**Background**

Installers wire offices and small data rooms with screened four-pair cable. They need a shielded Cat5e keystone jack: an RJ45 socket that clicks into a patch panel or wall plate, with the cable's wires punched down behind it. It sells at a middle price, to trade buyers who fit it by the hundred.

**Goals**

- Near-end crosstalk loss of at least 43 dB at 100 MHz between any two pairs.
- An unbroken metal path from the cable's screen to the plug's metal wrap, and to the panel.
- Wires go in with the ordinary 110 punch-down tool. Nothing has to be threaded onto the cable beforehand.
- The jack goes into the panel from behind by hand. It comes out without tools, with a finger press of no more than 20 N.
- A latched plug withstands a pull of 100 N.

**Constraints**

- Port to IEC 60603-7: eight contacts at 1.02 mm pitch, plug body 11.68 × 6.6 mm, 750 matings.
- Panel hole 14.7 mm wide and 19.3 mm high, in 1.6 mm sheet.
- Solid copper wire of 22 to 26 AWG (0.64 to 0.40 mm), cable up to 6.5 mm in diameter.
- 1.5 A on each contact; 1,000 V AC for one minute between contacts.
- Ports stand at 24 mm pitch. Height at most 25 mm; depth behind the panel at most 30 mm, not counting the cable and its earth connection.
- Dry indoor use, −10 to 60 °C. All plastics to flame class V-0.
- 1,000,000 jacks a year.
- We are a connector maker with a toolroom, turning, die casting, moulding, presswork, plating, printing and assembly lines. We buy in strip, resin, circuit boards, wire, film and fasteners.

**Design reasoning**

## What panel, plug and tool dictate

The hole sets the nose at 14.5 × 16.0 mm over its screen, with a hook below and a latch above to span 19.3 mm. The plug sets the port at 11.9 × 6.8 mm where it stops, 8.7 mm deep. Mould draft opens it by 0.15 mm at the mouth.

The load cases are:

- a plug pull of 100 N, which I raise by a third to 133 N;
- the punch-down blow;
- plug blades standing 5.89 to 6.15 mm above the port floor;
- the panel latch bending over the hole's edge;
- copper from 0.40 to 0.64 mm in one slot width.

## Layout choices

| Question | Chosen | Alternative | Why it loses |
|---|---|---|---|
| Wire entry | Slots face down; cable lies straight between two rows, 22.9 mm behind the panel | Slots face rearward, about 20 mm | Cable lies in the tool's line, and a cap must be threaded on first |
| Port to wires | Two-layer circuit board | Eight formed metal strips | Pair 3-6 straddles 4-5, so paths must cross; each crosstalk correction needs new dies |
| Screen | Folded 0.2 mm sheet | Zinc castings | Two nested 0.8 mm walls a side make about 22.5 mm of the 24 mm pitch, and the springs become extra pieces |

## Springs in a short port

A straight arm clamped at the port's front has about 6 mm of free length. Lifted 0.7 mm, it would see 1.5 × 110,000 × 0.45 × 0.7 / 6² = 1,400 MPa. So each spring runs forward along a plastic carrier, turns through a U and comes back into the port. Leg, bend and beam all flex.

I estimate 1.0 to 1.7 N on the blade, still to be tested. At 1.7 N the bend sees 1.7 × 5.8 / (0.48 × 0.45²/6) = 610 MPa, or about 700 MPa inside the curve. That is about the yield of extra hard phosphor bronze, so the strip must be stronger or the lift smaller.

The board holes are 0.9 mm. In one row at 1.02 mm pitch only 0.12 mm of board would remain between them. The tails therefore stand in two rows 1.8 mm apart, which makes two spring lengths.

## One fork for three wire sizes

Each fork has a 0.32 mm slot, so even 26 AWG copper is squeezed by 0.08 mm. The tines taper, and their pocket leaves them room to open. I estimate 12 N on 26 AWG and 26 N on 22 AWG, to be tested. The latter gives about 26 × 2.8 / (0.4 × 1.12²/6) = 870 MPa at the root, so the tines take a set on 22 AWG.

The blow passes through the forks' shoulders and the block's base into the board, and from there into two rails in the housing. The block's ledge stays 0.1 mm clear of the housing's rim, so the rim takes none of it.

## Two latches in one nose

The plug's latch bears on two shoulders, each 1.1 mm wide. If it drops 1.0 mm behind them, 133 / (2 × 1.1 × 1.0) = 60 MPa, about the yield of PC-ABS. For this drop the lever's slot is open down to the screen; a thin plastic floor there would not fill.

The panel latch is an arm 9.0 mm long, 11.2 mm wide and about 1.07 mm thick. Its ridge must dip 1.0 mm: 3 × 2,400 × (11.2 × 1.07³/12) × 1.0 / 9.0³ = 11 N, at about 2% strain. The head droops, so its tip passes under the hole's edge as the jack swings upright.

## An unbroken screen

The screen is three pieces because each goes on from its own side: nose shield from the front, rear shield from above, cover from below by the installer. Sprung ears on the nose shield press on the rear shield. Two earth fingers lean 0.24 mm into the plug's path and press with about 1.2 N each. The cable's screen is tied to a tail on the rear shield. The panel latch presses the nose shield's bottom leaf onto the panel.

The cover's two legs arrive 24 degrees ajar. Upright, their tabs would strike the housing's posts on the way up. The installer folds them in afterwards, and the tabs enter windows in the posts.

## Materials and processes

| Piece | Count | Material | Process, and what it asks |
|---|---|---|---|
| Housing | 1 | PC-ABS V0 | Mould with four slides (port, tray, latch gap from both sides); 0.5° draft |
| Nose shield, rear shield, shield cover | 1 each | Brass C260, 0.2 mm, nickel | Progressive dies; 0.25 mm inside radius, relief at corners |
| IDC block | 1 | PC V0 | Two-plate mould, core blades for the fork pockets; pegs heat-staked |
| Wire cap | 1 | PA6 V0 | Two-plate mould; windows let pins form the snap beads |
| Contact carrier | 1 | PA6 V0 | Two-plate mould; grooves along the pull |
| Circuit board | 1 | FR4, 1.0 mm | Bought to drawing |
| Spring contacts | 4 short, 4 long | Phosphor bronze, 0.45 mm | Stamped strip, bend radius 2t; gold only where the blade wipes, to save cost |
| IDC forks | 8 | Phosphor bronze, 0.4 mm, tin | Progressive die; slot 0.8t wide, with its own punch |
| Labels | 2 | PET film | Kiss-cut |

## Order of assembly

1. Press the springs into the carrier and the carrier into the board. Press in the forks and solder all sixteen tails.
2. Lower the block over the forks and heat-stake its four pegs.
3. Slide this insert into the housing from behind until it snaps.
4. Push on the nose shield with its bottom leaf ajar, then fold the leaf over the hook.
5. Snap on the rear shield and stick on the labels.
6. Test while the forks are still in reach, then press on the cap and snap on the cover.

## Check against the brief

- **Crosstalk, 43 dB:** to be tested. Etched capacitors should bring it to about 44 dB, but neither they nor the tracks are in the model yet. That is a thin margin on a guess: the layout must be calculated before release, and the first lot must be tuned.
- **Screen path:** laid out from tail to plug and panel; resistance to be tested.
- **Nothing threaded on:** met. The cap's keyhole and the cover's notch are both open at an edge. **110 tool:** not shown; its fit at the slots and the blow on board and rails have to be worked out.
- **Into the panel by hand, out with 20 N:** not yet met, and to be tested. By calculation it takes 11 N at the ridge, and more the nearer the finger presses to the arm's root. At 6 mm from the root, just behind the panel, it is 11 × 2 × 9.0³ / (6² × (3 × 9.0 − 6)) = 21 N, a miss; the arm must be thinner.
- **Plug pull, 100 N:** to be tested. Bearing is 45 MPa at 100 N and 60 MPa at 133 N. The latter leaves nothing over, least of all in heat, so the shoulders need more area or a stronger resin.
- **Port and panel fit:** met, with at least 0.2 mm of play in all on the plug and on the nose's width.
- **750 matings:** to be tested.
- **22 to 26 AWG:** to be tested. A fork that has held 22 AWG may be punched again only with 22 or 24 AWG.
- **Cable, 6.5 mm:** met. The tightest place is 6.8 mm, between notch and tail.
- **1.5 A and 1,000 V:** to be tested. Neighbouring springs stand 0.54 mm apart.
- **Pitch, 24 mm:** met, 20.9 mm over the cover's lips. Rows tighter than about 21 mm are out of reach.
- **Height, 25 mm:** met, 22.5 mm.
- **Depth, 30 mm:** met, 22.9 mm with the jack pushed back in its hole; the tail runs 14.7 mm further along the cable.
- **Temperature:** to be tested. **Flame class:** met by the FR4; the moulded grades' rating at the thinnest walls, such as the carrier's 0.43 mm ribs, and the label film's rating are still to be confirmed.
- **1,000,000 a year:** the processes suit it; cavities and cycle times aren't worked out yet.
- **Price:** not costed.

A high plug that is also forced against the port's roof may set the springs slightly; this stays open until their stress there is worked out. One more trade-off is mine. Once the cover's legs are folded in, their tabs must be pried out to reach the wires again.

design.py (build123d, millimetres) builds the pieces and their assembly, and ends with product, the parts list, where each made piece names the folder of its shop programs. Its other words: bodies: what moves as one, the first standing still; joins: how the copies of a body hold; joints: a tree, each at 0 in the pose drawn; after: joints that move first; holds_by: the pair that keeps a setting, or hand, or load; flexible: thin and springy; order: each copy with the way it comes from, and how far; show: about six seconds of the product at work; stands: false if it is held, hung or bolted down; mounted: what a wall, door or bench holds; set: formed after fitting; comes_out: pulls right out; bends: pressed aside as the other moves; part_of: the larger machine; limbs: a latch, tab or flap that bends as part of its piece; yearly: how many are made in a year; spec: the ratings, loads, sizes and flows of such a product; tools: tool points with their payload.

FILE: design.py
"""Shielded Cat5e keystone jack, 90 degree punch-down. The origin is the middle of the face's lower edge; the port looks to +x."""
from math import cos, radians, sin, tan

from build123d import *


# Sheet and mould
T, BEND_R, GAP = 0.2, 0.25, 0.05  # shield strip, inside radius, room between lapped walls
MID, CORNER, LAP = T / 2, T + BEND_R, T + GAP
RELIEF = CORNER + 0.1  # a bend ends this far from the wall that crosses it
LANCE_L, LANCE_W, LANCE_RISE, LANCE_SHIFT, WINDOW = 1.4, 1.3, 10, 0.3, 2.2
DRAFT = 0.5
SLOPE = tan(radians(DRAFT))

# Keystone nose, latch and hook, for a hole of 14.7 x 19.3 in a panel of 1.6
NOSE_W, NOSE_H, NOSE_END = 14.5, 16, -12.7
CATCH_X = -8.1  # the panel stands between here and the rear shield
LATCH_W, LATCH_BACK, LATCH_ROOT, LATCH_TIP = 11.4, -19.1, -16.9, -5.4
LATCH_UNDER, LATCH_TOP, NECK_Z, LATCH_PRESS = 18.7, 19.9, (18.35, 19.35), 7
TIP_Z, RIDGE_TOP = (17.7, 18.6), 20.3  # the head droops, so that the keystone hole's edge swings in over the tip and rides up the ramp
HOOK_W, HOOK_FRONT, HOOK_Z, HOOK_R = 11, -5.3, -1.3, 1.2
LEAF_AJAR = 13  # the nose shield's bottom leaf clears the hook until it is folded flat
LUG_Y, LUG_W, LUG_X, LUG_TOP = 5.85, 2.9, (-30.3, -24.2), 19.3

# RJ45 port, IEC 60603-7
PORT_W, PORT_H, PORT_Z = 11.9, 6.8, 3.6
PORT_TOP = PORT_Z + PORT_H
KEY_W, LEVER_W, KEY_Z, POCKET_Z = 6.3, 4.06, 2.1, 1.35
LEVER_Z = 0  # the lever's slot is open to the nose shield, so that the plug's shoulders drop well behind the catches; a thin floor would not fill
PLUG_CATCH, PLUG_STOP = -2.6, -8.7
CONTACT_YS = [(n - 3.5) * 1.02 for n in range(8)]  # pin 1 on the near side
PORT_RIM, PORT_LEAD = 0.3, 0.25  # plastic that the nose shield leaves bare, and its chamfer
FINGER_Z, FINGER_W, FINGER_L, FINGER_Y, FINGER_PRESS = 7.4, 2.5, 5.2, (6.05, 5.7), 3

# Tray and rear shield
SHOULDER, REAR, DECK, TRAY_W, RIM, POST_Z = -10.4, -32.1, 17.2, 19.1, 7, 2.5
GATE_ROOM = 0.1  # between tray and shield, for what is left of the gate
RIM_ROOM, RAIL_Y, RAIL_W = 0.1, 4.65, 0.5  # a punch-down blow lands on the rails behind the board, and never on the rim
JOGGLE, LEAF_END = (-8.5, -9.9), -15.6
PAN_Y, PAN_FRONT, PAN_BACK = TRAY_W / 2 + GATE_ROOM + T, SHOULDER + 2 * T, REAR - LAP
FLAP_Z, SKIRT_Z, FLAP_ENDS = 11.1, 7.9, (-15.4, -27.9)
LOCK_XS, LOCK_Z, EAR_Y, EAR_LANCE_W, EAR_LANCE_RISE = (-12.9, -30.3), 13.6, 8.55, 0.9, 12
DIMPLE_X, DIMPLE_Z, DIMPLE_D, DIMPLE_H = -21.3, 9.35, 0.7, 0.4
TAIL_Z, TAIL_W, TAIL_ROOT, TAIL_END, PRONG_W, PRONG_END = 9.5, 5.6, -35.2, -47.3, 1, -42.9
BEND_SLOT = (1, 7)  # slots that ease the long bends
LABEL_L, LABEL_H, LABEL_T, LABEL_R = 12.2, 5.2, 0.1, 0.5

# Cover
COVER_Y, COVER_Z, COVER_FRONT, COVER_BACK = PAN_Y + LAP, -2.2, -15, PAN_BACK - LAP
KNEE, LEG_L, LEG_AJAR, LEG_FLAP, LEG_WINDOW, TAB_W, TAB_L = (-10.3, 1.8), 8.1, 24, 4.3, (2.6, 5.5), 1.7, 1
COVER_FLAP, COVER_LOCK, COVER_BRIDGE = (-28.2, 3.2), (-30.6, 8.6), 2.8
TAB_Y = NOSE_W / 2 + 0.1
LIP_Z, LIP_L, LIP_FLARE = 10.5, 0.7, 30  # leads the wall over the rear shield's skirt
CABLE_W, CABLE_Z = 7.4, 6.3

# Board, springs and carrier
BOARD_Z, BOARD_T, BOARD_W, TONGUE_W, TONGUE_X = 13.6, 1, 16.1, 11.4, -1.9
BOARD_TOP = BOARD_Z + BOARD_T
TAIL_XS, TAIL_OUT, CONTACT_HOLE = (-10, -11.8), 0.4, 0.9
# A plug's blade, 5.89 to 6.15 over the port's floor, meets a spring at 17 to 21 degrees and with 1 to 1.7 N (IEC 60603-7)
CONTACT_T, CONTACT_W, CONTACT_R, CONTACT_SLOPES = 0.45, 0.48, 0.9, (6, 25)
CONTACT_LEG, CONTACT_KNEE, CONTACT_KINK, CONTACT_TIP, CONTACT_PRESS = 12.9, -2.2, -5.3, -9.7, 6
CONTACT_FREE = 2.5  # degrees of preload
GROOVE_W, GRIP_W, GRIP_X, CARRIER_W = 0.59, 0.44, (-8.7, -7.7), 9.5
GROOVE_Z, CARRIER_FOOT = CONTACT_LEG + CONTACT_T / 2, TAIL_XS[0] + CONTACT_R + CONTACT_T / 2
SILL_X, SILL_Z = -10, 8.2  # the springs' tips rest here
CARRIER_PEG, CARRIER_HOLE, PEG_GRIP, PEG_PLAY = (-5, 4), 1.2, 0.08, 0.1
STAKE_XS, STAKE_Y, STAKE_HOLE, STAKE_D, STAKE_H = (-14.3, -30.4), 6.3, 1.6, 2.1, 0.4

# 110 punch-down block and its cap
ROW_Y, ROW_X, ROW_L, PITCH = 6, -22.5, 15.8, 3.8
SLOT_XS = [ROW_X + (1.5 - n) * PITCH for n in range(4)]
TOWER_Y, TOWER_Z, TOWER_R, SLOT_W, SLOT_Z = (4.3, 8.3), 0.3, 1.1, 0.8, 5.9
LEDGE_Y, CHANNEL_W, CHANNEL_Z = 8.8, 7.2, 10.3
BLOCK_W, BARB_X, BARB_Y, BARB_H = 15.2, (-29.5, -27.3), 8.2, 2.6
BACK_BARB_W, BACK_BARB_H, BACK_BARB_X, BACK_BARB_Y, BACK_BARB_Z = 1.6, 1.2, -32.5, 4.6, 12.4
FORK_T, FORK_W, FORK_TIP_W, FORK_TIP, FORK_SLOT, FORK_ROOT = 0.4, 3, 1.6, 2, 0.32, 8.5
FORK_TAIL, FORK_HOLE = 0.8, 0.85  # the tail's corners bite the hole and hold the fork upright for soldering
FORK_END = BOARD_TOP + 2 * TAIL_OUT
DETENT_W, DETENT_Y, DETENT_Z = 1.5, 7.85, 3.5
CAP_L, CAP_W, CAP_WALL, CAP_Z = 15.2, 19.2, 1.1, -0.6  # its plate backs the cover's floor
RIB_T, RIB_Y, RIB_Z, TOOTH_Z, WEB_H, KEYHOLE_D = 0.7, 2.8, 4.7, 6.5, 1, 5

CONTACT_PINS = [(TAIL_XS[n % 2], y) for n, y in enumerate(CONTACT_YS)]
FORK_PINS = {pin: (x, y) for y, pins in ((-ROW_Y, (1, 2, 5, 4)), (ROW_Y, (7, 8, 6, 3))) for x, pin in zip(SLOT_XS, pins)}
CARRIER_PEGS = [(CARRIER_PEG[0], side * CARRIER_PEG[1]) for side in (-1, 1)]
STAKES = [(x, side * STAKE_Y) for side in (-1, 1) for x in STAKE_XS]

SIDE = Plane.XZ  # side outlines are (x, z); its offsets run toward the near side
CUT = Mode.SUBTRACT
ON_BASE = (Align.CENTER, Align.CENTER, Align.MIN)


def across(width, middle=0):
    return middle - width / 2, middle + width / 2


def prism(plane, points, start, end, mode=Mode.ADD, rounds=(), taper=0):
    """An outline extruded between two offsets of its plane. rounds: (radius, corner numbers)."""
    with BuildSketch(plane.offset(start)) as outline:
        Polygon(*points, align=None)
        for radius, corners in rounds:
            fillet([outline.vertices().sort_by_distance(Vector(points[n]))[0] for n in corners], radius)
    extrude(outline.sketch, end - start, dir=plane.z_dir, taper=taper, mode=mode)


def pad(plane, us, vs, start, end, mode=Mode.ADD, taper=0, radius=0):
    """A rectangle us x vs extruded between two offsets of its plane; with taper it narrows toward the end."""
    with BuildPart() as block:
        with BuildSketch() as outline:
            Rectangle(abs(us[1] - us[0]), abs(vs[1] - vs[0]))
            if radius:
                fillet(outline.vertices(), radius)
        extrude(amount=abs(end - start), taper=taper)
    add(plane.location * Pos(sum(us) / 2, sum(vs) / 2, start) * Rot(180 * (end < start), 0, 0) * block.part, mode=mode)


def folded(plane, line, start, end, t=T, r=BEND_R):
    """Sheet bent along its middle line, between two offsets of the line's plane."""
    line = [Vector(point) for point in line]
    normals = [Vector(a.Y - b.Y, b.X - a.X).normalized() for a, b in zip(line, line[1:])]
    corners = list(zip(normals[:1] + normals, normals + normals[-1:]))
    left, right = ([p + (m + n) * (side * t / 2 / (1 + m.dot(n))) for p, (m, n) in zip(line, corners)] for side in (1, -1))
    rounds = [(r + t * (side * m.cross(n).Z < 0), [k if side > 0 else -1 - k])
              for side in (1, -1) for k, (m, n) in enumerate(corners[1:-1], 1)]
    prism(plane, left + right[::-1], start, end, rounds=rounds)


def form_plane(origin, out, toward=(1, 0, 0)):
    """A place in the middle of the sheet: z points out, and y toward a lance's free end."""
    return Plane(origin, x_dir=Vector(toward).cross(Vector(out)), z_dir=out)


def lance(at, width, angle=LANCE_RISE):
    """A locking tab, cut on three sides and raised until its end meets the edge of a window."""
    root, reach, rise = -LANCE_L / 2, LANCE_L * cos(radians(angle)), LANCE_L * sin(radians(angle))
    pad(at, across(width), across(LANCE_L), -MID, MID, CUT)
    prism(Plane(at.origin, x_dir=at.y_dir, z_dir=at.x_dir),
          [(root, -MID), (root + reach, rise - MID), (root + reach, rise + MID), (root, MID)], *across(width))


# Near-side forms of the three shields; each has its mirror image
NEAR = (0, -1, 0)
EAR_LANCE = form_plane((SHOULDER + MID, -EAR_Y, LOCK_Z), (1, 0, 0), (0, 0, -1))
PAN_LANCES = [form_plane((x + way * LANCE_SHIFT, MID - PAN_Y, LOCK_Z), NEAR, (way, 0, 0)) for x, way in zip(LOCK_XS, (-1, 1))]
DIMPLE = form_plane((DIMPLE_X, MID - PAN_Y, DIMPLE_Z), NEAR)
COVER_LANCES = [form_plane((KNEE[0] - LEG_WINDOW[0] - LANCE_SHIFT, MID - COVER_Y, KNEE[1] + LEG_WINDOW[1]), NEAR, (-1, 0, 0)),
                form_plane((COVER_LOCK[0] + LANCE_SHIFT, MID - COVER_Y, COVER_LOCK[1]), NEAR)]


def latch_gap(mode):
    """Near half: the step of the nose, and the room under the latch."""
    prism(SIDE, [(0, NOSE_H - T), (0, TIP_Z[0]), (LATCH_TIP, TIP_Z[0]), (CATCH_X, NECK_Z[0]), (LATCH_ROOT, LATCH_UNDER), (LATCH_ROOT, DECK),
                 (JOGGLE[1] - 0.15, DECK), (JOGGLE[0] - 0.15, NOSE_H - T)], 0, TRAY_W, mode, [(0.5, [4])], -DRAFT)


def front_openings(mode):
    pad(Plane.YZ, across(NOSE_W), (0, NOSE_H), 0, -T, mode)
    # Chamfers that clear the shield's bends
    for side in (-1, 1):
        y, z = side * (NOSE_W / 2 - T), NOSE_H / 2 + side * (NOSE_H / 2 - T)
        prism(Plane.XY, [(-T, y), (-CORNER, y), (-T, y - side * BEND_R)], 0, NOSE_H, mode)
        prism(SIDE, [(-T, z), (-CORNER, z), (-T, z - side * BEND_R)], *across(NOSE_W), mode)
    # The port, which has its size at the plug's stop, its stepped keyway, and a chamfer round them
    mouth = -2 * PLUG_STOP * SLOPE
    pad(Plane.YZ, across(PORT_W + mouth), across(PORT_H + mouth, PORT_Z + PORT_H / 2), 0, PLUG_STOP, mode, DRAFT)
    pad(Plane.YZ, across(KEY_W), (KEY_Z, PORT_Z), 0, PLUG_CATCH, mode)
    pad(Plane.YZ, across(LEVER_W), (LEVER_Z, PORT_Z), 0, PLUG_CATCH, mode)
    for width, low, high in ((PORT_W + mouth, PORT_Z - mouth / 2, PORT_TOP + mouth / 2), (KEY_W, KEY_Z, PORT_TOP), (LEVER_W, LEVER_Z, PORT_TOP)):
        pad(Plane.YZ, across(width + 2 * PORT_LEAD), (low - PORT_LEAD, high + PORT_LEAD), -T, -T - 2 * PORT_LEAD, mode, 45)
    # Windows behind the earth fingers
    pad(Plane.YZ, across(NOSE_W), across(FINGER_W + 0.3, FINGER_Z), 0, -FINGER_L - 0.3, mode, DRAFT)


def rear_openings(mode):
    # The nose's back, room for the plug's latch behind its catches, and coring beside it
    pad(Plane.YZ, across(TONGUE_W + 0.5), (POCKET_Z - 0.1, BOARD_TOP + 0.15), NOSE_END, SILL_X, mode, DRAFT)
    pad(Plane.YZ, across(KEY_W + 0.14), (POCKET_Z - 0.07, PORT_Z + 3), SILL_X, PLUG_CATCH, mode, DRAFT)
    for side in (-1, 1):
        pad(Plane.YZ, (side * (KEY_W / 2 + 1.1), side * (TONGUE_W / 2 + 0.1)), (POCKET_Z, PORT_Z - 1), SILL_X, PLUG_CATCH, mode, DRAFT)
    # Room for the carrier, the board's tongue and the springs' solder tails
    pad(Plane.YZ, across(CARRIER_W + 0.2), (SILL_Z, PORT_TOP), SILL_X, PLUG_STOP, mode)
    pad(Plane.YZ, across(CARRIER_W + 0.35), (PORT_TOP - 0.1, BOARD_TOP), SILL_X, TONGUE_X + 0.1, mode, DRAFT)
    pad(Plane.YZ, across(TONGUE_W + 0.45), (BOARD_Z - 0.25, BOARD_TOP + 0.12), SILL_X, TONGUE_X + 0.1, mode, DRAFT)
    pad(Plane.YZ, across(CARRIER_W - 0.9), (BOARD_TOP, BOARD_TOP + TAIL_OUT + 0.25), NOSE_END, TAIL_XS[0] + 0.7, mode, DRAFT)
    # The tray, with grooves for the board and room for the forks' tails
    pad(Plane.YZ, across(BLOCK_W + 0.5), (0, BOARD_TOP), REAR, NOSE_END, mode, DRAFT)
    pad(Plane.YZ, across(BOARD_W + 0.6), (BOARD_Z - 0.35, BOARD_TOP + 0.2), REAR, NOSE_END, mode, DRAFT)
    pad(Plane.YZ, across(2 * STAKE_Y + STAKE_D + 0.5), (BOARD_Z, DECK - 1.1), REAR, NOSE_END, mode, DRAFT)
    # Windows in the posts; the cover's tabs lock in them when its legs are folded in
    for side in (-1, 1):
        pad(Plane.YZ, (side * (TAB_Y - 0.3), side * (TAB_Y + T + 0.12)), (KNEE[1] + LEG_L - TAB_W - 0.1, KNEE[1] + LEG_L + 0.3), NOSE_END, SHOULDER, mode)


def make_housing():
    with BuildPart() as housing:
        # Near half: nose and tray, drafted down from the deck; the tray's front stays as two posts
        pad(Plane.XY, (REAR, 0), across(NOSE_W - 2 * T), DECK, T, taper=DRAFT)
        pad(Plane.XY, (REAR, SHOULDER), across(TRAY_W), DECK, POST_Z, taper=DRAFT)
        fillet(housing.edges().group_by(Axis.Z)[-1].filter_by_position(Axis.X, REAR - 1, SHOULDER - 1), BEND_R)
        prism(SIDE, [(REAR, 0), (NOSE_END + RIM * SLOPE, 0), (NOSE_END, RIM + RIM_ROOM), (REAR, RIM + RIM_ROOM)], *across(TRAY_W), CUT)
        # Panel latch: a tapered arm, and a slightly wider head with its ramp
        prism(SIDE, [(LATCH_BACK, DECK), (LATCH_TIP, DECK), (LATCH_TIP, TIP_Z[1]), (CATCH_X + 0.2, RIDGE_TOP), (CATCH_X, NECK_Z[1]),
                     (LATCH_BACK + 0.9, LATCH_TOP)], *across(LATCH_W), rounds=[(0.3, [2, 5]), (0.1, [3])])
        pad(SIDE, (LATCH_BACK, CATCH_X), (DECK, RIDGE_TOP), LATCH_W / 2 - 0.1, LATCH_W / 2, CUT)
        front_openings(CUT)
        rear_openings(CUT)
        # Rail that backs the board from end to end
        ends = [(REAR + 1, RAIL_W), (TONGUE_X + 0.1, RAIL_W + 2 * (TONGUE_X - REAR) * SLOPE)]
        prism(Plane.XY, [(x, way * w / 2 - RAIL_Y) for way in (-1, 1) for x, w in ends[::way]], BOARD_TOP, DECK - 0.5, taper=-20)
        latch_gap(CUT)
        # The plug's shoulders drop through the floor behind their catches
        pad(Plane.XY, (HOOK_FRONT + 0.3, PLUG_CATCH), across(KEY_W), T, POCKET_Z, CUT)
        # Fixed hook and lug
        prism(Plane.XY, [(CATCH_X, -HOOK_W / 2), (HOOK_FRONT, -HOOK_W / 2), (HOOK_FRONT, HOOK_W / 2), (CATCH_X, HOOK_W / 2)],
              HOOK_Z, T, rounds=[(HOOK_R, [1, 2])])
        prism(SIDE, [(HOOK_FRONT, 0), (CATCH_X + 0.4, HOOK_Z), (HOOK_FRONT, HOOK_Z)], *across(HOOK_W), CUT)
        prism(SIDE, [(LUG_X[0], DECK), (LUG_X[1], DECK), (LUG_X[1] - (LUG_TOP - DECK), LUG_TOP), (LUG_X[0] + 0.1, LUG_TOP)],
              *across(LUG_W, LUG_Y))
        fillet(housing.edges().filter_by_position(Axis.X, *LUG_X).filter_by_position(Axis.Z, DECK + 0.5, RIDGE_TOP), 0.25)
        # Notches for the block's barbs
        pad(Plane.XY, (BARB_X[0] - 0.2, BARB_X[1] + 0.2), across(2 * (BARB_Y + GAP)), RIM, RIM + BARB_H + 0.2, CUT)
        split(bisect_by=SIDE)
        mirror(about=SIDE)
    return housing.part


def bottom_leaf(ajar):
    """The floor's plane, turned down about the face's lower bend."""
    return Plane(Pos(-MID, 0, MID) * Rot(0, -ajar, 0) * Pos(MID, 0, -MID))


def make_nose_shield(ajar=0):
    bottom = bottom_leaf(ajar)
    end = bottom.from_local_coords((NOSE_END, 0, MID))
    side, leaf, start = NOSE_W / 2, NOSE_W / 2 - CORNER, -CORNER - LAP
    port, key, lever, hook = PORT_W / 2 + PORT_RIM, KEY_W / 2 + PORT_RIM, LEVER_W / 2 + GAP, HOOK_W / 2 + T
    with BuildPart() as shield:
        # Near half: bottom leaf, face and joggled top leaf
        folded(SIDE, [(end.X, end.Z), (-MID, MID), (-MID, NOSE_H - MID), (JOGGLE[0], NOSE_H - MID), (JOGGLE[1], DECK + MID),
                      (LEAF_END, DECK + MID)], 0, leaf)
        pad(bottom, (NOSE_END, start), (GAP - side, 0), 0, T)
        # Side leaf, and the sprung ear that locks in the rear shield and presses on it; its sloping top leads that in
        folded(Plane.XY, [(-MID, 1 - side), (-MID, MID - side), (-1, MID - side)], RELIEF, NOSE_H - RELIEF)
        prism(SIDE, [(start, LAP), (start, NOSE_H - MID), (JOGGLE[0], NOSE_H - MID), (PAN_FRONT + 0.4, DECK - T), (PAN_FRONT + GAP, DECK - T),
                     (PAN_FRONT + GAP, POST_Z - T), (NOSE_END, POST_Z - T), (NOSE_END, LAP)], side - T, side, rounds=[(0.3, [5, 6])])
        folded(Plane.XY, [(PAN_FRONT + 1, MID - side), (SHOULDER + MID, MID - side), (SHOULDER + MID, -TRAY_W / 2)], FLAP_Z + T, DECK - T)
        prism(Plane.YZ, [(-side - CORNER, DECK - T), (-TRAY_W / 2, DECK - T), (-TRAY_W / 2, LOCK_Z + 1.8)], SHOULDER, SHOULDER + T, CUT)
        lance(EAR_LANCE, EAR_LANCE_W, EAR_LANCE_RISE)
        # Port, keyway and the hook's window
        prism(Plane.YZ, [(0, -T), (-lever, -T), (-lever, POCKET_Z), (-key, POCKET_Z), (-key, PORT_Z - 0.5), (-port, PORT_Z - 0.5),
                         (-port, PORT_TOP + 0.5), (0, PORT_TOP + 0.5)], -RELIEF, 0, CUT)
        pad(bottom, (-2 * CORNER, -CORNER), (-lever, 0), 0, T, CUT)
        prism(bottom, [(CATCH_X - GAP, 0), (CATCH_X - GAP, -hook), (HOOK_FRONT + T, -hook), (HOOK_FRONT + T, 0)],
              0, T, CUT, [(0.2, [1]), (HOOK_R + MID, [2])])
        # Earth finger: it leans into the port and presses on the plug's wrap
        pad(Plane.YZ, (LAP - leaf, 0), across(FINGER_W + 0.8, FINGER_Z), -T, 0, CUT)
        folded(Plane.XY, [(-MID, -leaf), (-MID, -FINGER_Y[0]), (-FINGER_L, -FINGER_Y[1])], *across(FINGER_W, FINGER_Z))
        mirror(about=SIDE)
    return shield.part

def make_rear_shield():
    top, flap_y, inner = DECK + MID, PAN_Y + LAP - MID, NOSE_W / 2 + T
    front, back, tail = PAN_FRONT - MID, PAN_BACK + MID, TAIL_W / 2
    with BuildPart() as shield:
        # Near half: deck and side wall
        folded(Plane.YZ, [(0, top), (MID - PAN_Y, top), (MID - PAN_Y, SKIRT_Z)], PAN_BACK + RELIEF, PAN_FRONT - RELIEF)
        pad(SIDE, (PAN_BACK, ROW_X - ROW_L / 2), (SKIRT_Z, FLAP_Z), 0, PAN_Y, CUT)
        # Front and rear walls; their flaps lap the side wall and lock on its lances
        folded(SIDE, [(front - 1, top), (front, top), (front, FLAP_Z)], inner, PAN_Y - CORNER)
        folded(SIDE, [(back + 1, top), (back, top), (back, FLAP_Z)], 0, PAN_Y - CORNER)
        for x, end, lock, at in zip((front, back), FLAP_ENDS, LOCK_XS, PAN_LANCES):
            folded(Plane.XY, [(x, -inner), (x, -flap_y), (end, -flap_y)], FLAP_Z, DECK - RELIEF)
            pad(SIDE, across(WINDOW, lock), across(WINDOW + 0.2, LOCK_Z), PAN_Y + GAP, PAN_Y + LAP, CUT, radius=0.15)
            lance(at, LANCE_W)
        fillet(shield.edges().filter_by(Axis.X).sort_by_distance((front, -inner, FLAP_Z))[0], 0.5)
        pad(Plane.YZ, across(EAR_LANCE_W + 0.2, -EAR_Y), across(LANCE_L + 0.1, LOCK_Z), PAN_FRONT - T, PAN_FRONT, CUT, radius=0.15)
        pad(SIDE, (PAN_BACK, PAN_BACK + CORNER), (DECK - BEND_R, DECK + T), BEND_SLOT[0], BEND_SLOT[1] + 1, CUT)
        # Dimple that catches the cover
        for height, mode in ((MID, Mode.ADD), (-MID, CUT)):
            with Locations(DIMPLE.offset(height)):
                Cone(DIMPLE_D / 2 + DIMPLE_H, DIMPLE_D / 2, DIMPLE_H, align=ON_BASE, mode=mode)
        # Openings for the top leaf, the latch and a lug
        pad(Plane.XY, (LEAF_END - 0.1, PAN_FRONT), (CORNER - 0.1 - NOSE_W / 2, 0), DECK, DECK + T, CUT)
        pad(Plane.XY, (LATCH_BACK - 0.1, PAN_FRONT), (-LATCH_W / 2 - 0.1, 0), DECK, DECK + T, CUT)
        pad(Plane.XY, (LUG_X[0] - 0.1, LUG_X[1] + 0.1), across(LUG_W + 0.3, -LUG_Y), DECK, DECK + T, CUT, radius=0.15)
        # Earth tail, bent to the cable by hand: a long prong for its screen, and a hooked one that keeps the tie on
        folded(SIDE, [(back, FLAP_Z + 1), (back, TAIL_Z), (TAIL_ROOT, TAIL_Z)], 0, tail)
        prism(Plane.XY, [(back - 1, 0), (back - 1, -tail), (PRONG_END + PRONG_W, -tail), (PRONG_END + PRONG_W, -tail - PRONG_W),
                         (PRONG_END, -tail - PRONG_W), (PRONG_END, PRONG_W - tail), (TAIL_ROOT - 0.5, PRONG_W - tail),
                         (TAIL_ROOT - 0.5, -PRONG_W), (TAIL_END, -0.7), (TAIL_END, 0)],
              *across(T, TAIL_Z), rounds=[(0.35, [2, 3, 4, 6, 7]), (0.6, [5, 8])])
        # Window that snaps under a back barb of the block and holds the rear down
        pad(Plane.YZ, across(BACK_BARB_W + 0.5, -BACK_BARB_Y), (BACK_BARB_Z - GAP, BACK_BARB_Z + BACK_BARB_H), PAN_BACK, PAN_BACK + T, CUT, radius=0.15)
        mirror(about=SIDE)
    return shield.part


def make_shield_cover():
    leg = Plane((KNEE[0], 0, KNEE[1]), x_dir=Vector(1, 0, 0).rotate(Axis.Y, LEG_AJAR), z_dir=NEAR)  # x ahead, y along the leg
    leg_section = Plane(leg.origin, x_dir=leg.x_dir, z_dir=leg.y_dir)
    tip = (KNEE[0] + LEG_L * sin(radians(LEG_AJAR)), KNEE[1] + LEG_L * cos(radians(LEG_AJAR)))
    floor, back, edge = COVER_Z + MID, COVER_BACK + MID, FLAP_Z - GAP
    flap, flap_y = (COVER_Y + GAP, COVER_Y + LAP), COVER_Y + LAP - MID
    under, slant = (Plane((COVER_FRONT, 0, floor), x_dir=way, z_dir=way.cross(Vector(NEAR)))  # x away from the front bend
                    for way in (Vector(-1, 0, 0), Vector(KNEE[0] - COVER_FRONT, 0, KNEE[1] - floor)))
    with BuildPart() as cover:
        # Near half: rear wall, floor and front. It is sold with its legs ajar; folded upright, they lock on the lances
        folded(SIDE, [(back, edge), (back, floor), (COVER_FRONT, floor), KNEE, tip], 0, COVER_Y - CORNER)
        pad(slant, (COVER_BRIDGE, 2 * LEG_L), across(NOSE_W + 2 * T), -LEG_L, 1, CUT, radius=0.3)
        # Side wall with its lip and snap window; behind the lip its edge falls away, so that the lip meets the skirt first
        lip_root, lip_end = LIP_Z - T, COVER_FLAP[0] + 0.1
        rear, ahead, foot, stop = COVER_BACK + RELIEF, COVER_FRONT - 0.3, floor + RELIEF, KNEE[0] - 0.4
        folded(Plane.YZ, [(1 - COVER_Y, floor), (MID - COVER_Y, floor), (MID - COVER_Y, foot)], rear, ahead)
        prism(SIDE, [(rear, foot), (ahead, foot), (stop, KNEE[1] + 0.4), (stop, lip_root), (lip_end, lip_root), (COVER_LOCK[0], lip_root - 0.5),
                     (COVER_LOCK[0], edge), (rear, edge)], COVER_Y - T, COVER_Y, rounds=[(0.3, [2, 5, 6])])
        folded(Plane.YZ, [(MID - COVER_Y, lip_root), (MID - COVER_Y, LIP_Z),
                          (MID - COVER_Y - LIP_L * sin(radians(LIP_FLARE)), LIP_Z + LIP_L * cos(radians(LIP_FLARE)))], lip_end, stop)
        snap = DIMPLE_Z + DIMPLE_D / 2 + DIMPLE_H - GAP
        pad(SIDE, across(WINDOW, DIMPLE_X), (snap - WINDOW, snap), COVER_Y - T, COVER_Y, CUT, radius=0.15)
        # Rear flap
        folded(Plane.XY, [(back, 1 - COVER_Y), (back, -flap_y), (back + RELIEF, -flap_y)], foot + T, edge)
        prism(SIDE, [(back + RELIEF, foot + T), COVER_FLAP, (COVER_FLAP[0], edge), (back + RELIEF, edge)], *flap, rounds=[(0.5, [1]), (1.5, [2])])
        pad(SIDE, across(WINDOW, COVER_LOCK[0]), across(WINDOW - 0.2, COVER_LOCK[1]), *flap, CUT, radius=0.15)
        # Leg flap, and the tab that enters the post's window
        folded(leg_section, [(0, 1 - COVER_Y), (0, -flap_y), (-RELIEF, -flap_y)], RELIEF, LEG_L)
        prism(leg, [(-RELIEF, RELIEF), (-RELIEF, LEG_L), (-LEG_FLAP, LEG_L - 0.6), (-LEG_FLAP, LEG_L / 2)], *flap, rounds=[(0.8, [2, 3])])
        pad(leg, across(WINDOW, -LEG_WINDOW[0]), across(WINDOW - 0.3, LEG_WINDOW[1]), *flap, CUT, radius=0.15)
        pad(leg, across(1), (LEG_L - TAB_W - 0.5, LEG_L + 1), 0, TAB_Y + CORNER + LAP, CUT)
        folded(leg_section, [(0, -TAB_Y - 1), (0, -TAB_Y - MID), (-TAB_L, -TAB_Y - MID)], LEG_L - TAB_W, LEG_L)
        for at in COVER_LANCES:
            lance(at, LANCE_W)
        # Slots along the rear and front bends
        pad(SIDE, (COVER_BACK, COVER_BACK + CORNER), (COVER_Z, COVER_Z + CORNER), *BEND_SLOT, CUT)
        for wall in (under, slant):
            prism(wall, [(-MID, BEND_SLOT[0]), *((CORNER, y) for y in BEND_SLOT), (-MID, BEND_SLOT[1])], -T, T, CUT, [(0.3, [1, 2])])
        mirror(about=SIDE)
        # Notch for a cable of 6.5 and the earth tail
        pad(Plane.YZ, across(CABLE_W), (CABLE_Z - CABLE_W / 2, edge + CABLE_W), COVER_BACK, COVER_BACK + T, CUT, radius=2.4)
    return cover.part


def block_channels(mode):
    """The cable's channel, and a recess under the back barbs."""
    pad(Plane.XY, (REAR - 1, 0), across(CHANNEL_W), SLOT_Z, CHANNEL_Z, mode, DRAFT)
    pad(Plane.XY, (REAR - 2, REAR + 0.3), across(2 * BACK_BARB_Y + BACK_BARB_W + 0.2), SLOT_Z, BACK_BARB_Z, mode, DRAFT)


def block_pockets(mode):
    """Near half: a pocket for each fork, and the groove behind the bar that holds the cap; its ramp lets the cap go."""
    # A funnel leads the fork in; the pocket fits its base and leaves its tines room to open
    with BuildPart() as pocket:
        for z, width, thickness in ((BOARD_Z, 0.3, 1.2), (BOARD_Z - 1, 0.2, 0.6), (RIM + 1, 0.1, 0.5), (RIM - 0.5, -0.1, 0.25), (FORK_TIP - 0.1, -0.2, 0.15)):
            with BuildSketch(Plane.XY.offset(z)):
                Rectangle(FORK_W + width, FORK_T + thickness)
        loft(ruled=True)
    with Locations([(x, -ROW_Y) for x in SLOT_XS]):
        add(pocket.part, mode=mode)
    prism(Plane.YZ, [(GAP - DETENT_Y, RIM), (-DETENT_Y, DETENT_Z + 0.1), (-TOWER_Y[1], DETENT_Z - 0.35), (-LEDGE_Y - 1, DETENT_Z - 0.35),
                     (-LEDGE_Y - 1, RIM)], *across(DETENT_W, ROW_X), mode)


def make_idc_block(staked=True):
    row = across(ROW_L, ROW_X)
    slots = [row[1] + SLOT_W / 2, *SLOT_XS, row[0] - SLOT_W / 2]
    with BuildPart() as block:
        # Near half: five towers with rounded tops and V mouths between them
        for front, back in zip(slots, slots[1:]):
            pad(Plane.XY, (back + SLOT_W / 2, front - SLOT_W / 2), [-y for y in TOWER_Y], SLOT_Z, TOWER_Z, taper=DRAFT)
        fillet(block.edges().filter_by(Axis.X).group_by(Axis.Z)[0], TOWER_R)
        for x in SLOT_XS:
            prism(SIDE, [(x - 1, TOWER_Z), (x + 1, TOWER_Z), (x, TOWER_Z + 1.8)], 0, LEDGE_Y, CUT)
        # Ledge and base, with the cable channel
        pad(Plane.XY, row, (-LEDGE_Y, 0), SLOT_Z, RIM)
        pad(Plane.XY, (REAR + 0.1, NOSE_END - 0.2), across(BLOCK_W), RIM, BOARD_Z, taper=DRAFT)
        block_channels(CUT)
        block_pockets(CUT)
        # Groove and ramp that lead the cap's bead over the bar
        prism(Plane.YZ, [(-DETENT_Y, TOWER_Z), (-DETENT_Y, DETENT_Z - 1.4), (-TOWER_Y[1], DETENT_Z - 0.6), (-TOWER_Y[1], TOWER_Z)],
              *across(DETENT_W, ROW_X), CUT)
        # Coring, the barb that snaps into the tray, and the back barb for the rear shield
        pad(Plane.XY, (REAR + 1.3, NOSE_END - 1.4), across(CHANNEL_W + 1), BOARD_Z, CHANNEL_Z + 1.3, CUT, DRAFT)
        prism(Plane.XY, [(BARB_X[0], 0.1 - BLOCK_W / 2), (BARB_X[0], -BARB_Y), (BARB_X[0] + 0.5, -BARB_Y), (BARB_X[1], 0.1 - BLOCK_W / 2)],
              RIM, RIM + BARB_H)
        prism(SIDE, [(REAR + 0.2, BACK_BARB_Z), (BACK_BARB_X, BACK_BARB_Z), (BACK_BARB_X, BACK_BARB_Z + 0.3), (REAR + 0.2, BACK_BARB_Z + BACK_BARB_H)],
              *across(BACK_BARB_W, BACK_BARB_Y))
        # Pegs, heat-staked over the board
        peg = STAKE_HOLE - PEG_PLAY
        with Locations([(x, -STAKE_Y, BOARD_Z) for x in STAKE_XS]):
            Cylinder(peg / 2, BOARD_T, align=ON_BASE)
            with Locations((0, 0, BOARD_T)):
                head = STAKE_D if staked else peg
                Cylinder(head / 2, STAKE_H * (STAKE_D / head) ** 2, align=ON_BASE)
        split(bisect_by=SIDE)
        mirror(about=SIDE)
    return block.part


def bead_window(mode):
    pad(Plane.XY, across(DETENT_W, ROW_X), across(1, -DETENT_Y - 0.1), CAP_Z - CAP_WALL, DETENT_Z, mode, DRAFT)


def make_wire_cap():
    row, under, wall, tooth = across(CAP_L, ROW_X), CAP_Z - CAP_WALL, TOWER_Y[1] + 0.1, LEDGE_Y + 0.1
    lean, bead = (TOOTH_Z - under) * SLOPE, DETENT_Y + 0.1
    with BuildPart() as cap:
        # Near half: plate and side wall, drafted toward the teeth
        prism(Plane.YZ, [(0, under), (-CAP_W / 2, under), (lean - CAP_W / 2, TOOTH_Z), (-tooth, TOOTH_Z), (-tooth, RIB_Z),
                         (-wall, RIB_Z), (GAP - wall, CAP_Z), (0, CAP_Z)], *row, rounds=[(0.6, [6])])
        for x, way in zip(row, (1, -1)):
            prism(SIDE, [(x, under), (x + way * lean, TOOTH_Z), (x, TOOTH_Z)], 0, CAP_W, CUT)
        # A notch for each wire, and a rib that straddles its fork and holds it down
        for x in SLOT_XS:
            prism(SIDE, [(x - 0.5, RIB_Z), (x + 0.5, RIB_Z), (x + 0.9, TOOTH_Z), (x - 0.9, TOOTH_Z)], wall, CAP_W, CUT, [(0.4, [0, 1])])
            pad(Plane.XY, across(RIB_T, x), (-wall - 0.1, -RIB_Y), CAP_Z, RIB_Z, taper=DRAFT)
        prism(Plane.YZ, [(-RIB_Y, TOWER_Z + 1.6), (0.2 - TOWER_Y[0], RIB_Z), (-RIB_Y, RIB_Z)], *row, CUT)
        prism(Plane.YZ, [(-ROW_Y - 0.55, RIB_Z), (-ROW_Y - 0.5, FORK_TIP - 0.3), (0.5 - ROW_Y, FORK_TIP - 0.3), (0.55 - ROW_Y, RIB_Z)],
              *row, CUT, [(0.4, [1, 2])])
        # Low webs tie the ribs of each pair, and the two halves
        for pair in (SLOT_XS[:2], SLOT_XS[2:]):
            pad(Plane.XY, pair, (-RIB_Y - 1, -RIB_Y - 0.1), CAP_Z, CAP_Z + WEB_H)
        pad(Plane.XY, across(RIB_T, SLOT_XS[0]), (-RIB_Y - 0.2, 0), CAP_Z, CAP_Z + WEB_H)
        # Seat for the towers' tops
        pad(Plane.XY, (SLOT_XS[0], SLOT_XS[-1]), across(RIB_T, -ROW_Y), CAP_Z, TOWER_Z)
        # Keyhole for the wires
        prism(Plane.XY, [(row[0], 0), (row[0], -KEYHOLE_D / 2), (row[0] + 3.5, -1.6), (ROW_X, -1.6), (ROW_X, 0)], under, CAP_Z, CUT)
        with BuildSketch(Plane.XY.offset(under)):
            with Locations((ROW_X, 0)):
                Circle(KEYHOLE_D / 2)
                SlotOverall(9.6, 2.4)
        extrude(amount=CAP_WALL, mode=CUT)
        # Bead that snaps behind the tower's bar, over a window for the mould
        bead_window(CUT)
        prism(Plane.YZ, [(-wall - 0.1, DETENT_Z), (-bead, DETENT_Z), (-bead, DETENT_Z + 0.3), (-wall, RIB_Z), (-wall - 0.1, RIB_Z)],
              *across(DETENT_W - 0.3, ROW_X))
        mirror(about=SIDE)
    return cap.part


def make_contact_carrier():
    floor, back = GROOVE_Z, SILL_X - 0.2
    with BuildPart() as carrier:
        pad(Plane.XY, (back, TONGUE_X), across(CARRIER_W), BOARD_Z, PORT_TOP + GAP, taper=DRAFT)
        fillet(carrier.edges().group_by(Axis.Z)[0].sort_by(Axis.X)[-1], 0.8)
        # Its back stands off the solder pads; a comb keeps the springs' tips apart
        pad(Plane.XY, (back, CARRIER_FOOT), across(CARRIER_W), floor, BOARD_Z, CUT)
        pad(Plane.XY, (SILL_X, PLUG_STOP - 0.1), across(CARRIER_W - 0.1), PORT_TOP + GAP, SILL_Z + 0.15, taper=DRAFT)
        # A groove for each spring. Two ribs pinch its leg right over the plug's blade, where it does not bend
        for y in CONTACT_YS:
            pad(Plane.XY, (back - 1, 0), across(GROOVE_W, y), floor, SILL_Z, CUT)
            for side in (-1, 1):
                wall, rib = y + side * (GROOVE_W / 2 + GAP), y + side * GRIP_W / 2
                prism(Plane.YZ, [(wall, floor), (rib, floor), (rib, floor - CONTACT_T), (wall, floor - 3 * CONTACT_T)], *GRIP_X)
        # Pegs that are pressed into the board
        with Locations([(x, y, BOARD_Z) for x, y in CARRIER_PEGS]):
            Cylinder((CARRIER_HOLE + PEG_GRIP) / 2, BOARD_T - 0.1, align=ON_BASE)
        chamfer(carrier.edges().group_by(Axis.Z)[-1], 0.15)
    return carrier.part


def spring_contact(tail_x):
    """Solder tail, a leg that runs forward in the carrier, a U bend, and the beam, which steepens behind the plastic of a seated plug."""
    flat, steep = map(radians, CONTACT_SLOPES)
    apex = CONTACT_KNEE + (CONTACT_R + CONTACT_T / 2) * (1 / tan(flat / 2) - 1)  # where leg and beam would meet
    kink = CONTACT_LEG - (apex - CONTACT_KINK) * tan(flat)
    with BuildPart() as contact:
        folded(SIDE, [(tail_x, BOARD_TOP + TAIL_OUT), (tail_x, CONTACT_LEG), (apex, CONTACT_LEG), (CONTACT_KINK, kink),
                      (CONTACT_TIP, kink - (CONTACT_KINK - CONTACT_TIP) * tan(steep))], *across(CONTACT_W), CONTACT_T, CONTACT_R)
    return contact.part


def make_short_spring_contact():
    return spring_contact(TAIL_XS[0])


def make_long_spring_contact():
    return spring_contact(TAIL_XS[1])


def make_idc_fork():
    half, tip, tail, slot, eye = FORK_W / 2, FORK_TIP_W / 2, FORK_TAIL / 2, FORK_SLOT / 2, 0.35
    with BuildPart() as fork:
        # Half of a fork for 22 to 26 AWG: pointed tail, shoulder, a tapered tine that is stiff enough to part the insulation, V mouth, slot and eye
        prism(SIDE, [(0, FORK_END), (tail - 0.15, FORK_END), (tail, FORK_END - 0.5), (tail, BOARD_Z), (half, BOARD_Z), (half, FORK_ROOT),
                     (tip, FORK_TIP), (tip - 0.3, FORK_TIP), (slot, FORK_TIP + 1), (slot, FORK_ROOT - 1.4), (eye, FORK_ROOT - 0.5), (eye, FORK_ROOT), (0, FORK_ROOT)],
              *across(FORK_T), rounds=[(0.2, [4]), (0.1, [6, 7]), (0.3, [8, 11])])
        mirror(about=Plane.YZ)
    return fork.part


def make_circuit_board():
    with BuildPart() as board:
        with BuildSketch() as outline:
            half = [(TONGUE_X, TONGUE_W / 2), (NOSE_END - GAP, TONGUE_W / 2), (NOSE_END - GAP, BOARD_W / 2), (REAR + 0.1, BOARD_W / 2)]
            Polygon(*half, *[(x, -y) for x, y in reversed(half)], align=None)
            fillet(outline.vertices(), 0.5)
        extrude(amount=BOARD_T)
        for places, d in ((CONTACT_PINS, CONTACT_HOLE), (FORK_PINS.values(), FORK_HOLE), (CARRIER_PEGS, CARRIER_HOLE), (STAKES, STAKE_HOLE)):
            with Locations(*places):
                Hole(d / 2)
    return board.part


def make_label():
    with BuildPart() as label:
        with BuildSketch():
            RectangleRounded(LABEL_L, LABEL_H, LABEL_R)
        extrude(amount=LABEL_T)
    return label.part


if __name__ == "__main__":
    jack = Pos(0, 0, -COVER_Z)  # the cover's underside is z = 0
    short, long, fork, label = make_short_spring_contact(), make_long_spring_contact(), make_idc_fork(), make_label()
    label_x, label_z = sum(FLAP_ENDS) / 2, FLAP_Z + 0.3 + LABEL_H / 2
    assembly = Compound(children=[
        jack * make_housing(),  # Housing-1
        jack * make_nose_shield(),  # Nose shield-1
        jack * make_rear_shield(),  # Rear shield-1
        jack * make_shield_cover(),  # Shield cover-1
        jack * make_idc_block(),  # IDC block-1
        jack * make_wire_cap(),  # Wire cap-1
        jack * make_contact_carrier(),  # Contact carrier-1
        jack * Pos(0, 0, BOARD_Z) * make_circuit_board(),  # Circuit board-1
        *[jack * Pos(0, y) * short for y in CONTACT_YS[0::2]],  # Short spring contact
        *[jack * Pos(0, y) * long for y in CONTACT_YS[1::2]],  # Long spring contact
        *[jack * Pos(*FORK_PINS[pin]) * fork for pin in sorted(FORK_PINS)],  # IDC fork
        *[jack * Pos(label_x, side * PAN_Y, label_z) * Rot(-side * 90, 0, 0) * label for side in (-1, 1)],  # Label
    ])

CONTACTS = [f"{('Short', 'Long')[n % 2]} spring contact-{n // 2 + 1}" for n in range(8)]
FORKS = [f"IDC fork-{pin}" for pin in sorted(FORK_PINS)]
CONTACT_BEND, COVER_OFF, CAP_OFF = CONTACT_LEG - CONTACT_R - CONTACT_T / 2, 16, 8

PLUG_LIMBS = [
    *[{"name": f"{name} earth spring", "of": "Nose shield-1", "at": [-CORNER, side * FINGER_Y[0], FINGER_Z], "axis": [0, 0, -side],
       "box": [[-FINGER_L - T, side * FINGER_Y[0] - 0.6, FINGER_Z - FINGER_W], [-CORNER, side * FINGER_Y[0] + 0.6, FINGER_Z + FINGER_W]],
       "range": [0, FINGER_PRESS]} for name, side in (("near", -1), ("far", 1))],
    *[{"name": f"contact {pin}", "of": copy, "at": [CONTACT_KNEE, 0, CONTACT_BEND], "axis": [0, 1, 0],
       "box": [[SILL_X - 1, -1, SILL_Z - 1], [0, 1, CONTACT_BEND]], "range": [0, CONTACT_PRESS]} for pin, copy in enumerate(CONTACTS, 1)]]
product = {
    "name": "Shielded Cat5e keystone jack",
    "yearly": 1000000,
    "pieces": {
        "Housing": {"folder": "housing", "material": "PC-ABS V0", "finish": "black plastic"},
        "Nose shield": {"folder": "nose_shield", "material": "brass C260", "finish": "nickel", "flexible": True, "set": True},
        "Rear shield": {"folder": "rear_shield", "material": "brass C260", "finish": "nickel"},
        "Shield cover": {"folder": "shield_cover", "material": "brass C260", "finish": "nickel", "flexible": True},
        "IDC block": {"folder": "idc_block", "material": "PC V0", "finish": "black plastic", "set": True},
        "Wire cap": {"folder": "wire_cap", "material": "PA6 V0", "finish": "black plastic", "flexible": True},
        "Contact carrier": {"folder": "contact_carrier", "material": "PA6 V0", "finish": "white plastic"},
        "Circuit board": {"folder": "circuit_board", "material": "FR4", "finish": "green plastic"},
        "Short spring contact": {"folder": "short_contact", "material": "phosphor bronze", "finish": "gold", "flexible": True},
        "Long spring contact": {"folder": "long_contact", "material": "phosphor bronze", "finish": "gold", "flexible": True},
        "IDC fork": {"folder": "idc_fork", "material": "phosphor bronze", "finish": "tin"},
        "Label": {"folder": "label", "material": "PET", "finish": "white plastic"},
    },
    "bodies": {"jack": ["Housing-1"], "cover": ["Shield cover-1"], "cap": ["Wire cap-1"]},
    "joins": [
        *[[copy, "Circuit board-1", "solder"] for copy in CONTACTS + FORKS],
        ["Contact carrier-1", "Circuit board-1", "press"],
        ["IDC block-1", "Circuit board-1", "stake"], ["IDC block-1", "Housing-1", "snap"],
        ["Nose shield-1", "Housing-1", "crimp"], ["Rear shield-1", "Nose shield-1", "snap"], ["Rear shield-1", "IDC block-1", "snap"],
        ["Label-1", "Rear shield-1", "glue"], ["Label-2", "Rear shield-1", "glue"],
    ],
    "joints": [{"name": "cover", "type": "slide", "on": "jack", "moves": "cover", "at": [ROW_X, 0, 0], "axis": [0, 0, -1],
                "range": [0, COVER_OFF], "comes_out": True, "holds_by": ["Shield cover-1", "Rear shield-1"]},
               {"name": "cap", "type": "slide", "on": "jack", "moves": "cap", "at": [ROW_X, 0, 0], "axis": [0, 0, -1], "after": {"cover": COVER_OFF},
                "range": [0, CAP_OFF], "comes_out": True, "holds_by": ["Wire cap-1", "IDC block-1"]}],
    "limbs": [{"name": "latch", "of": "Housing-1", "at": [LATCH_ROOT, 0, (LATCH_UNDER + LATCH_TOP) / 2], "axis": [0, 1, 0],
               "box": [[LATCH_ROOT, -LATCH_W, TIP_Z[0] - 0.2], [0, LATCH_W, RIDGE_TOP + 1]], "range": [0, LATCH_PRESS]}, *PLUG_LIMBS],
    "bends": [["Shield cover-1", "Rear shield-1"], ["Wire cap-1", "IDC block-1"]],
    "order": [
        {"put": ["Housing-1"]},
        {"group": "insert", "steps": [
            {"put": ["Circuit board-1"]},
            {"group": "springs", "steps": [{"put": ["Contact carrier-1"]}, {"put": CONTACTS, "from": [0, 0, -1], "travel": 8}]},
            {"put": ["@springs"], "from": [0, 0, -1], "travel": 5},
            {"put": FORKS, "from": [0, 0, -1], "travel": 5},
            {"put": ["IDC block-1"], "from": [0, 0, -1], "travel": 15}]},
        {"put": ["@insert"], "from": [-1, 0, 0], "travel": 35},
        {"put": ["Nose shield-1"], "from": [1, 0, 0], "travel": 20},  # with its bottom leaf ajar, which is then folded over the hook
        {"put": ["Rear shield-1"], "from": [0, 0, 1], "travel": 18},
        {"put": ["Label-1"], "from": [0, -1, 0], "travel": 5},
        {"put": ["Label-2"], "from": [0, 1, 0], "travel": 5},
        {"put": ["Wire cap-1"], "from": [0, 0, -1], "travel": 12},
        {"put": ["Shield cover-1"], "from": [0, 0, -1], "travel": 18},
    ],
    "show": [{"move": {"latch": LATCH_PRESS}, "seconds": 0.8}, {"move": {"latch": 0}, "seconds": 0.4},
             {"move": {limb["name"]: limb["range"][1] for limb in PLUG_LIMBS}, "seconds": 0.8},
             {"move": {limb["name"]: 0 for limb in PLUG_LIMBS}, "seconds": 0.5},
             {"move": {"cover": COVER_OFF}, "seconds": 1.2}, {"move": {"cap": CAP_OFF}, "seconds": 0.8},
             {"move": {"cap": 0}, "seconds": 0.8}, {"move": {"cover": 0}, "seconds": 1.2}],
    "part_of": "keystone patch panel", "stands": False, "mounted": ["Housing-1"],
    "spec": {"mates": [["Housing-1", "RJ45 jack"], ["Nose shield-1", "keystone jack"]],
             "swap": {"pull": [-1, 0, 0], "grip": "Rear shield-1", "release": "latch", "tools": False},  # it tilts off its hook first
             "amps": {CONTACTS[0]: 1.5, FORKS[0]: 1.5}, "volts": 48,  # all eight lines alike
             "loads": [{"on": "Housing-1", "newtons": 133, "way": [1, 0, 0], "at": [PLUG_CATCH, KEY_W / 2, KEY_Z - COVER_Z]}]},  # a latched plug's pull
}
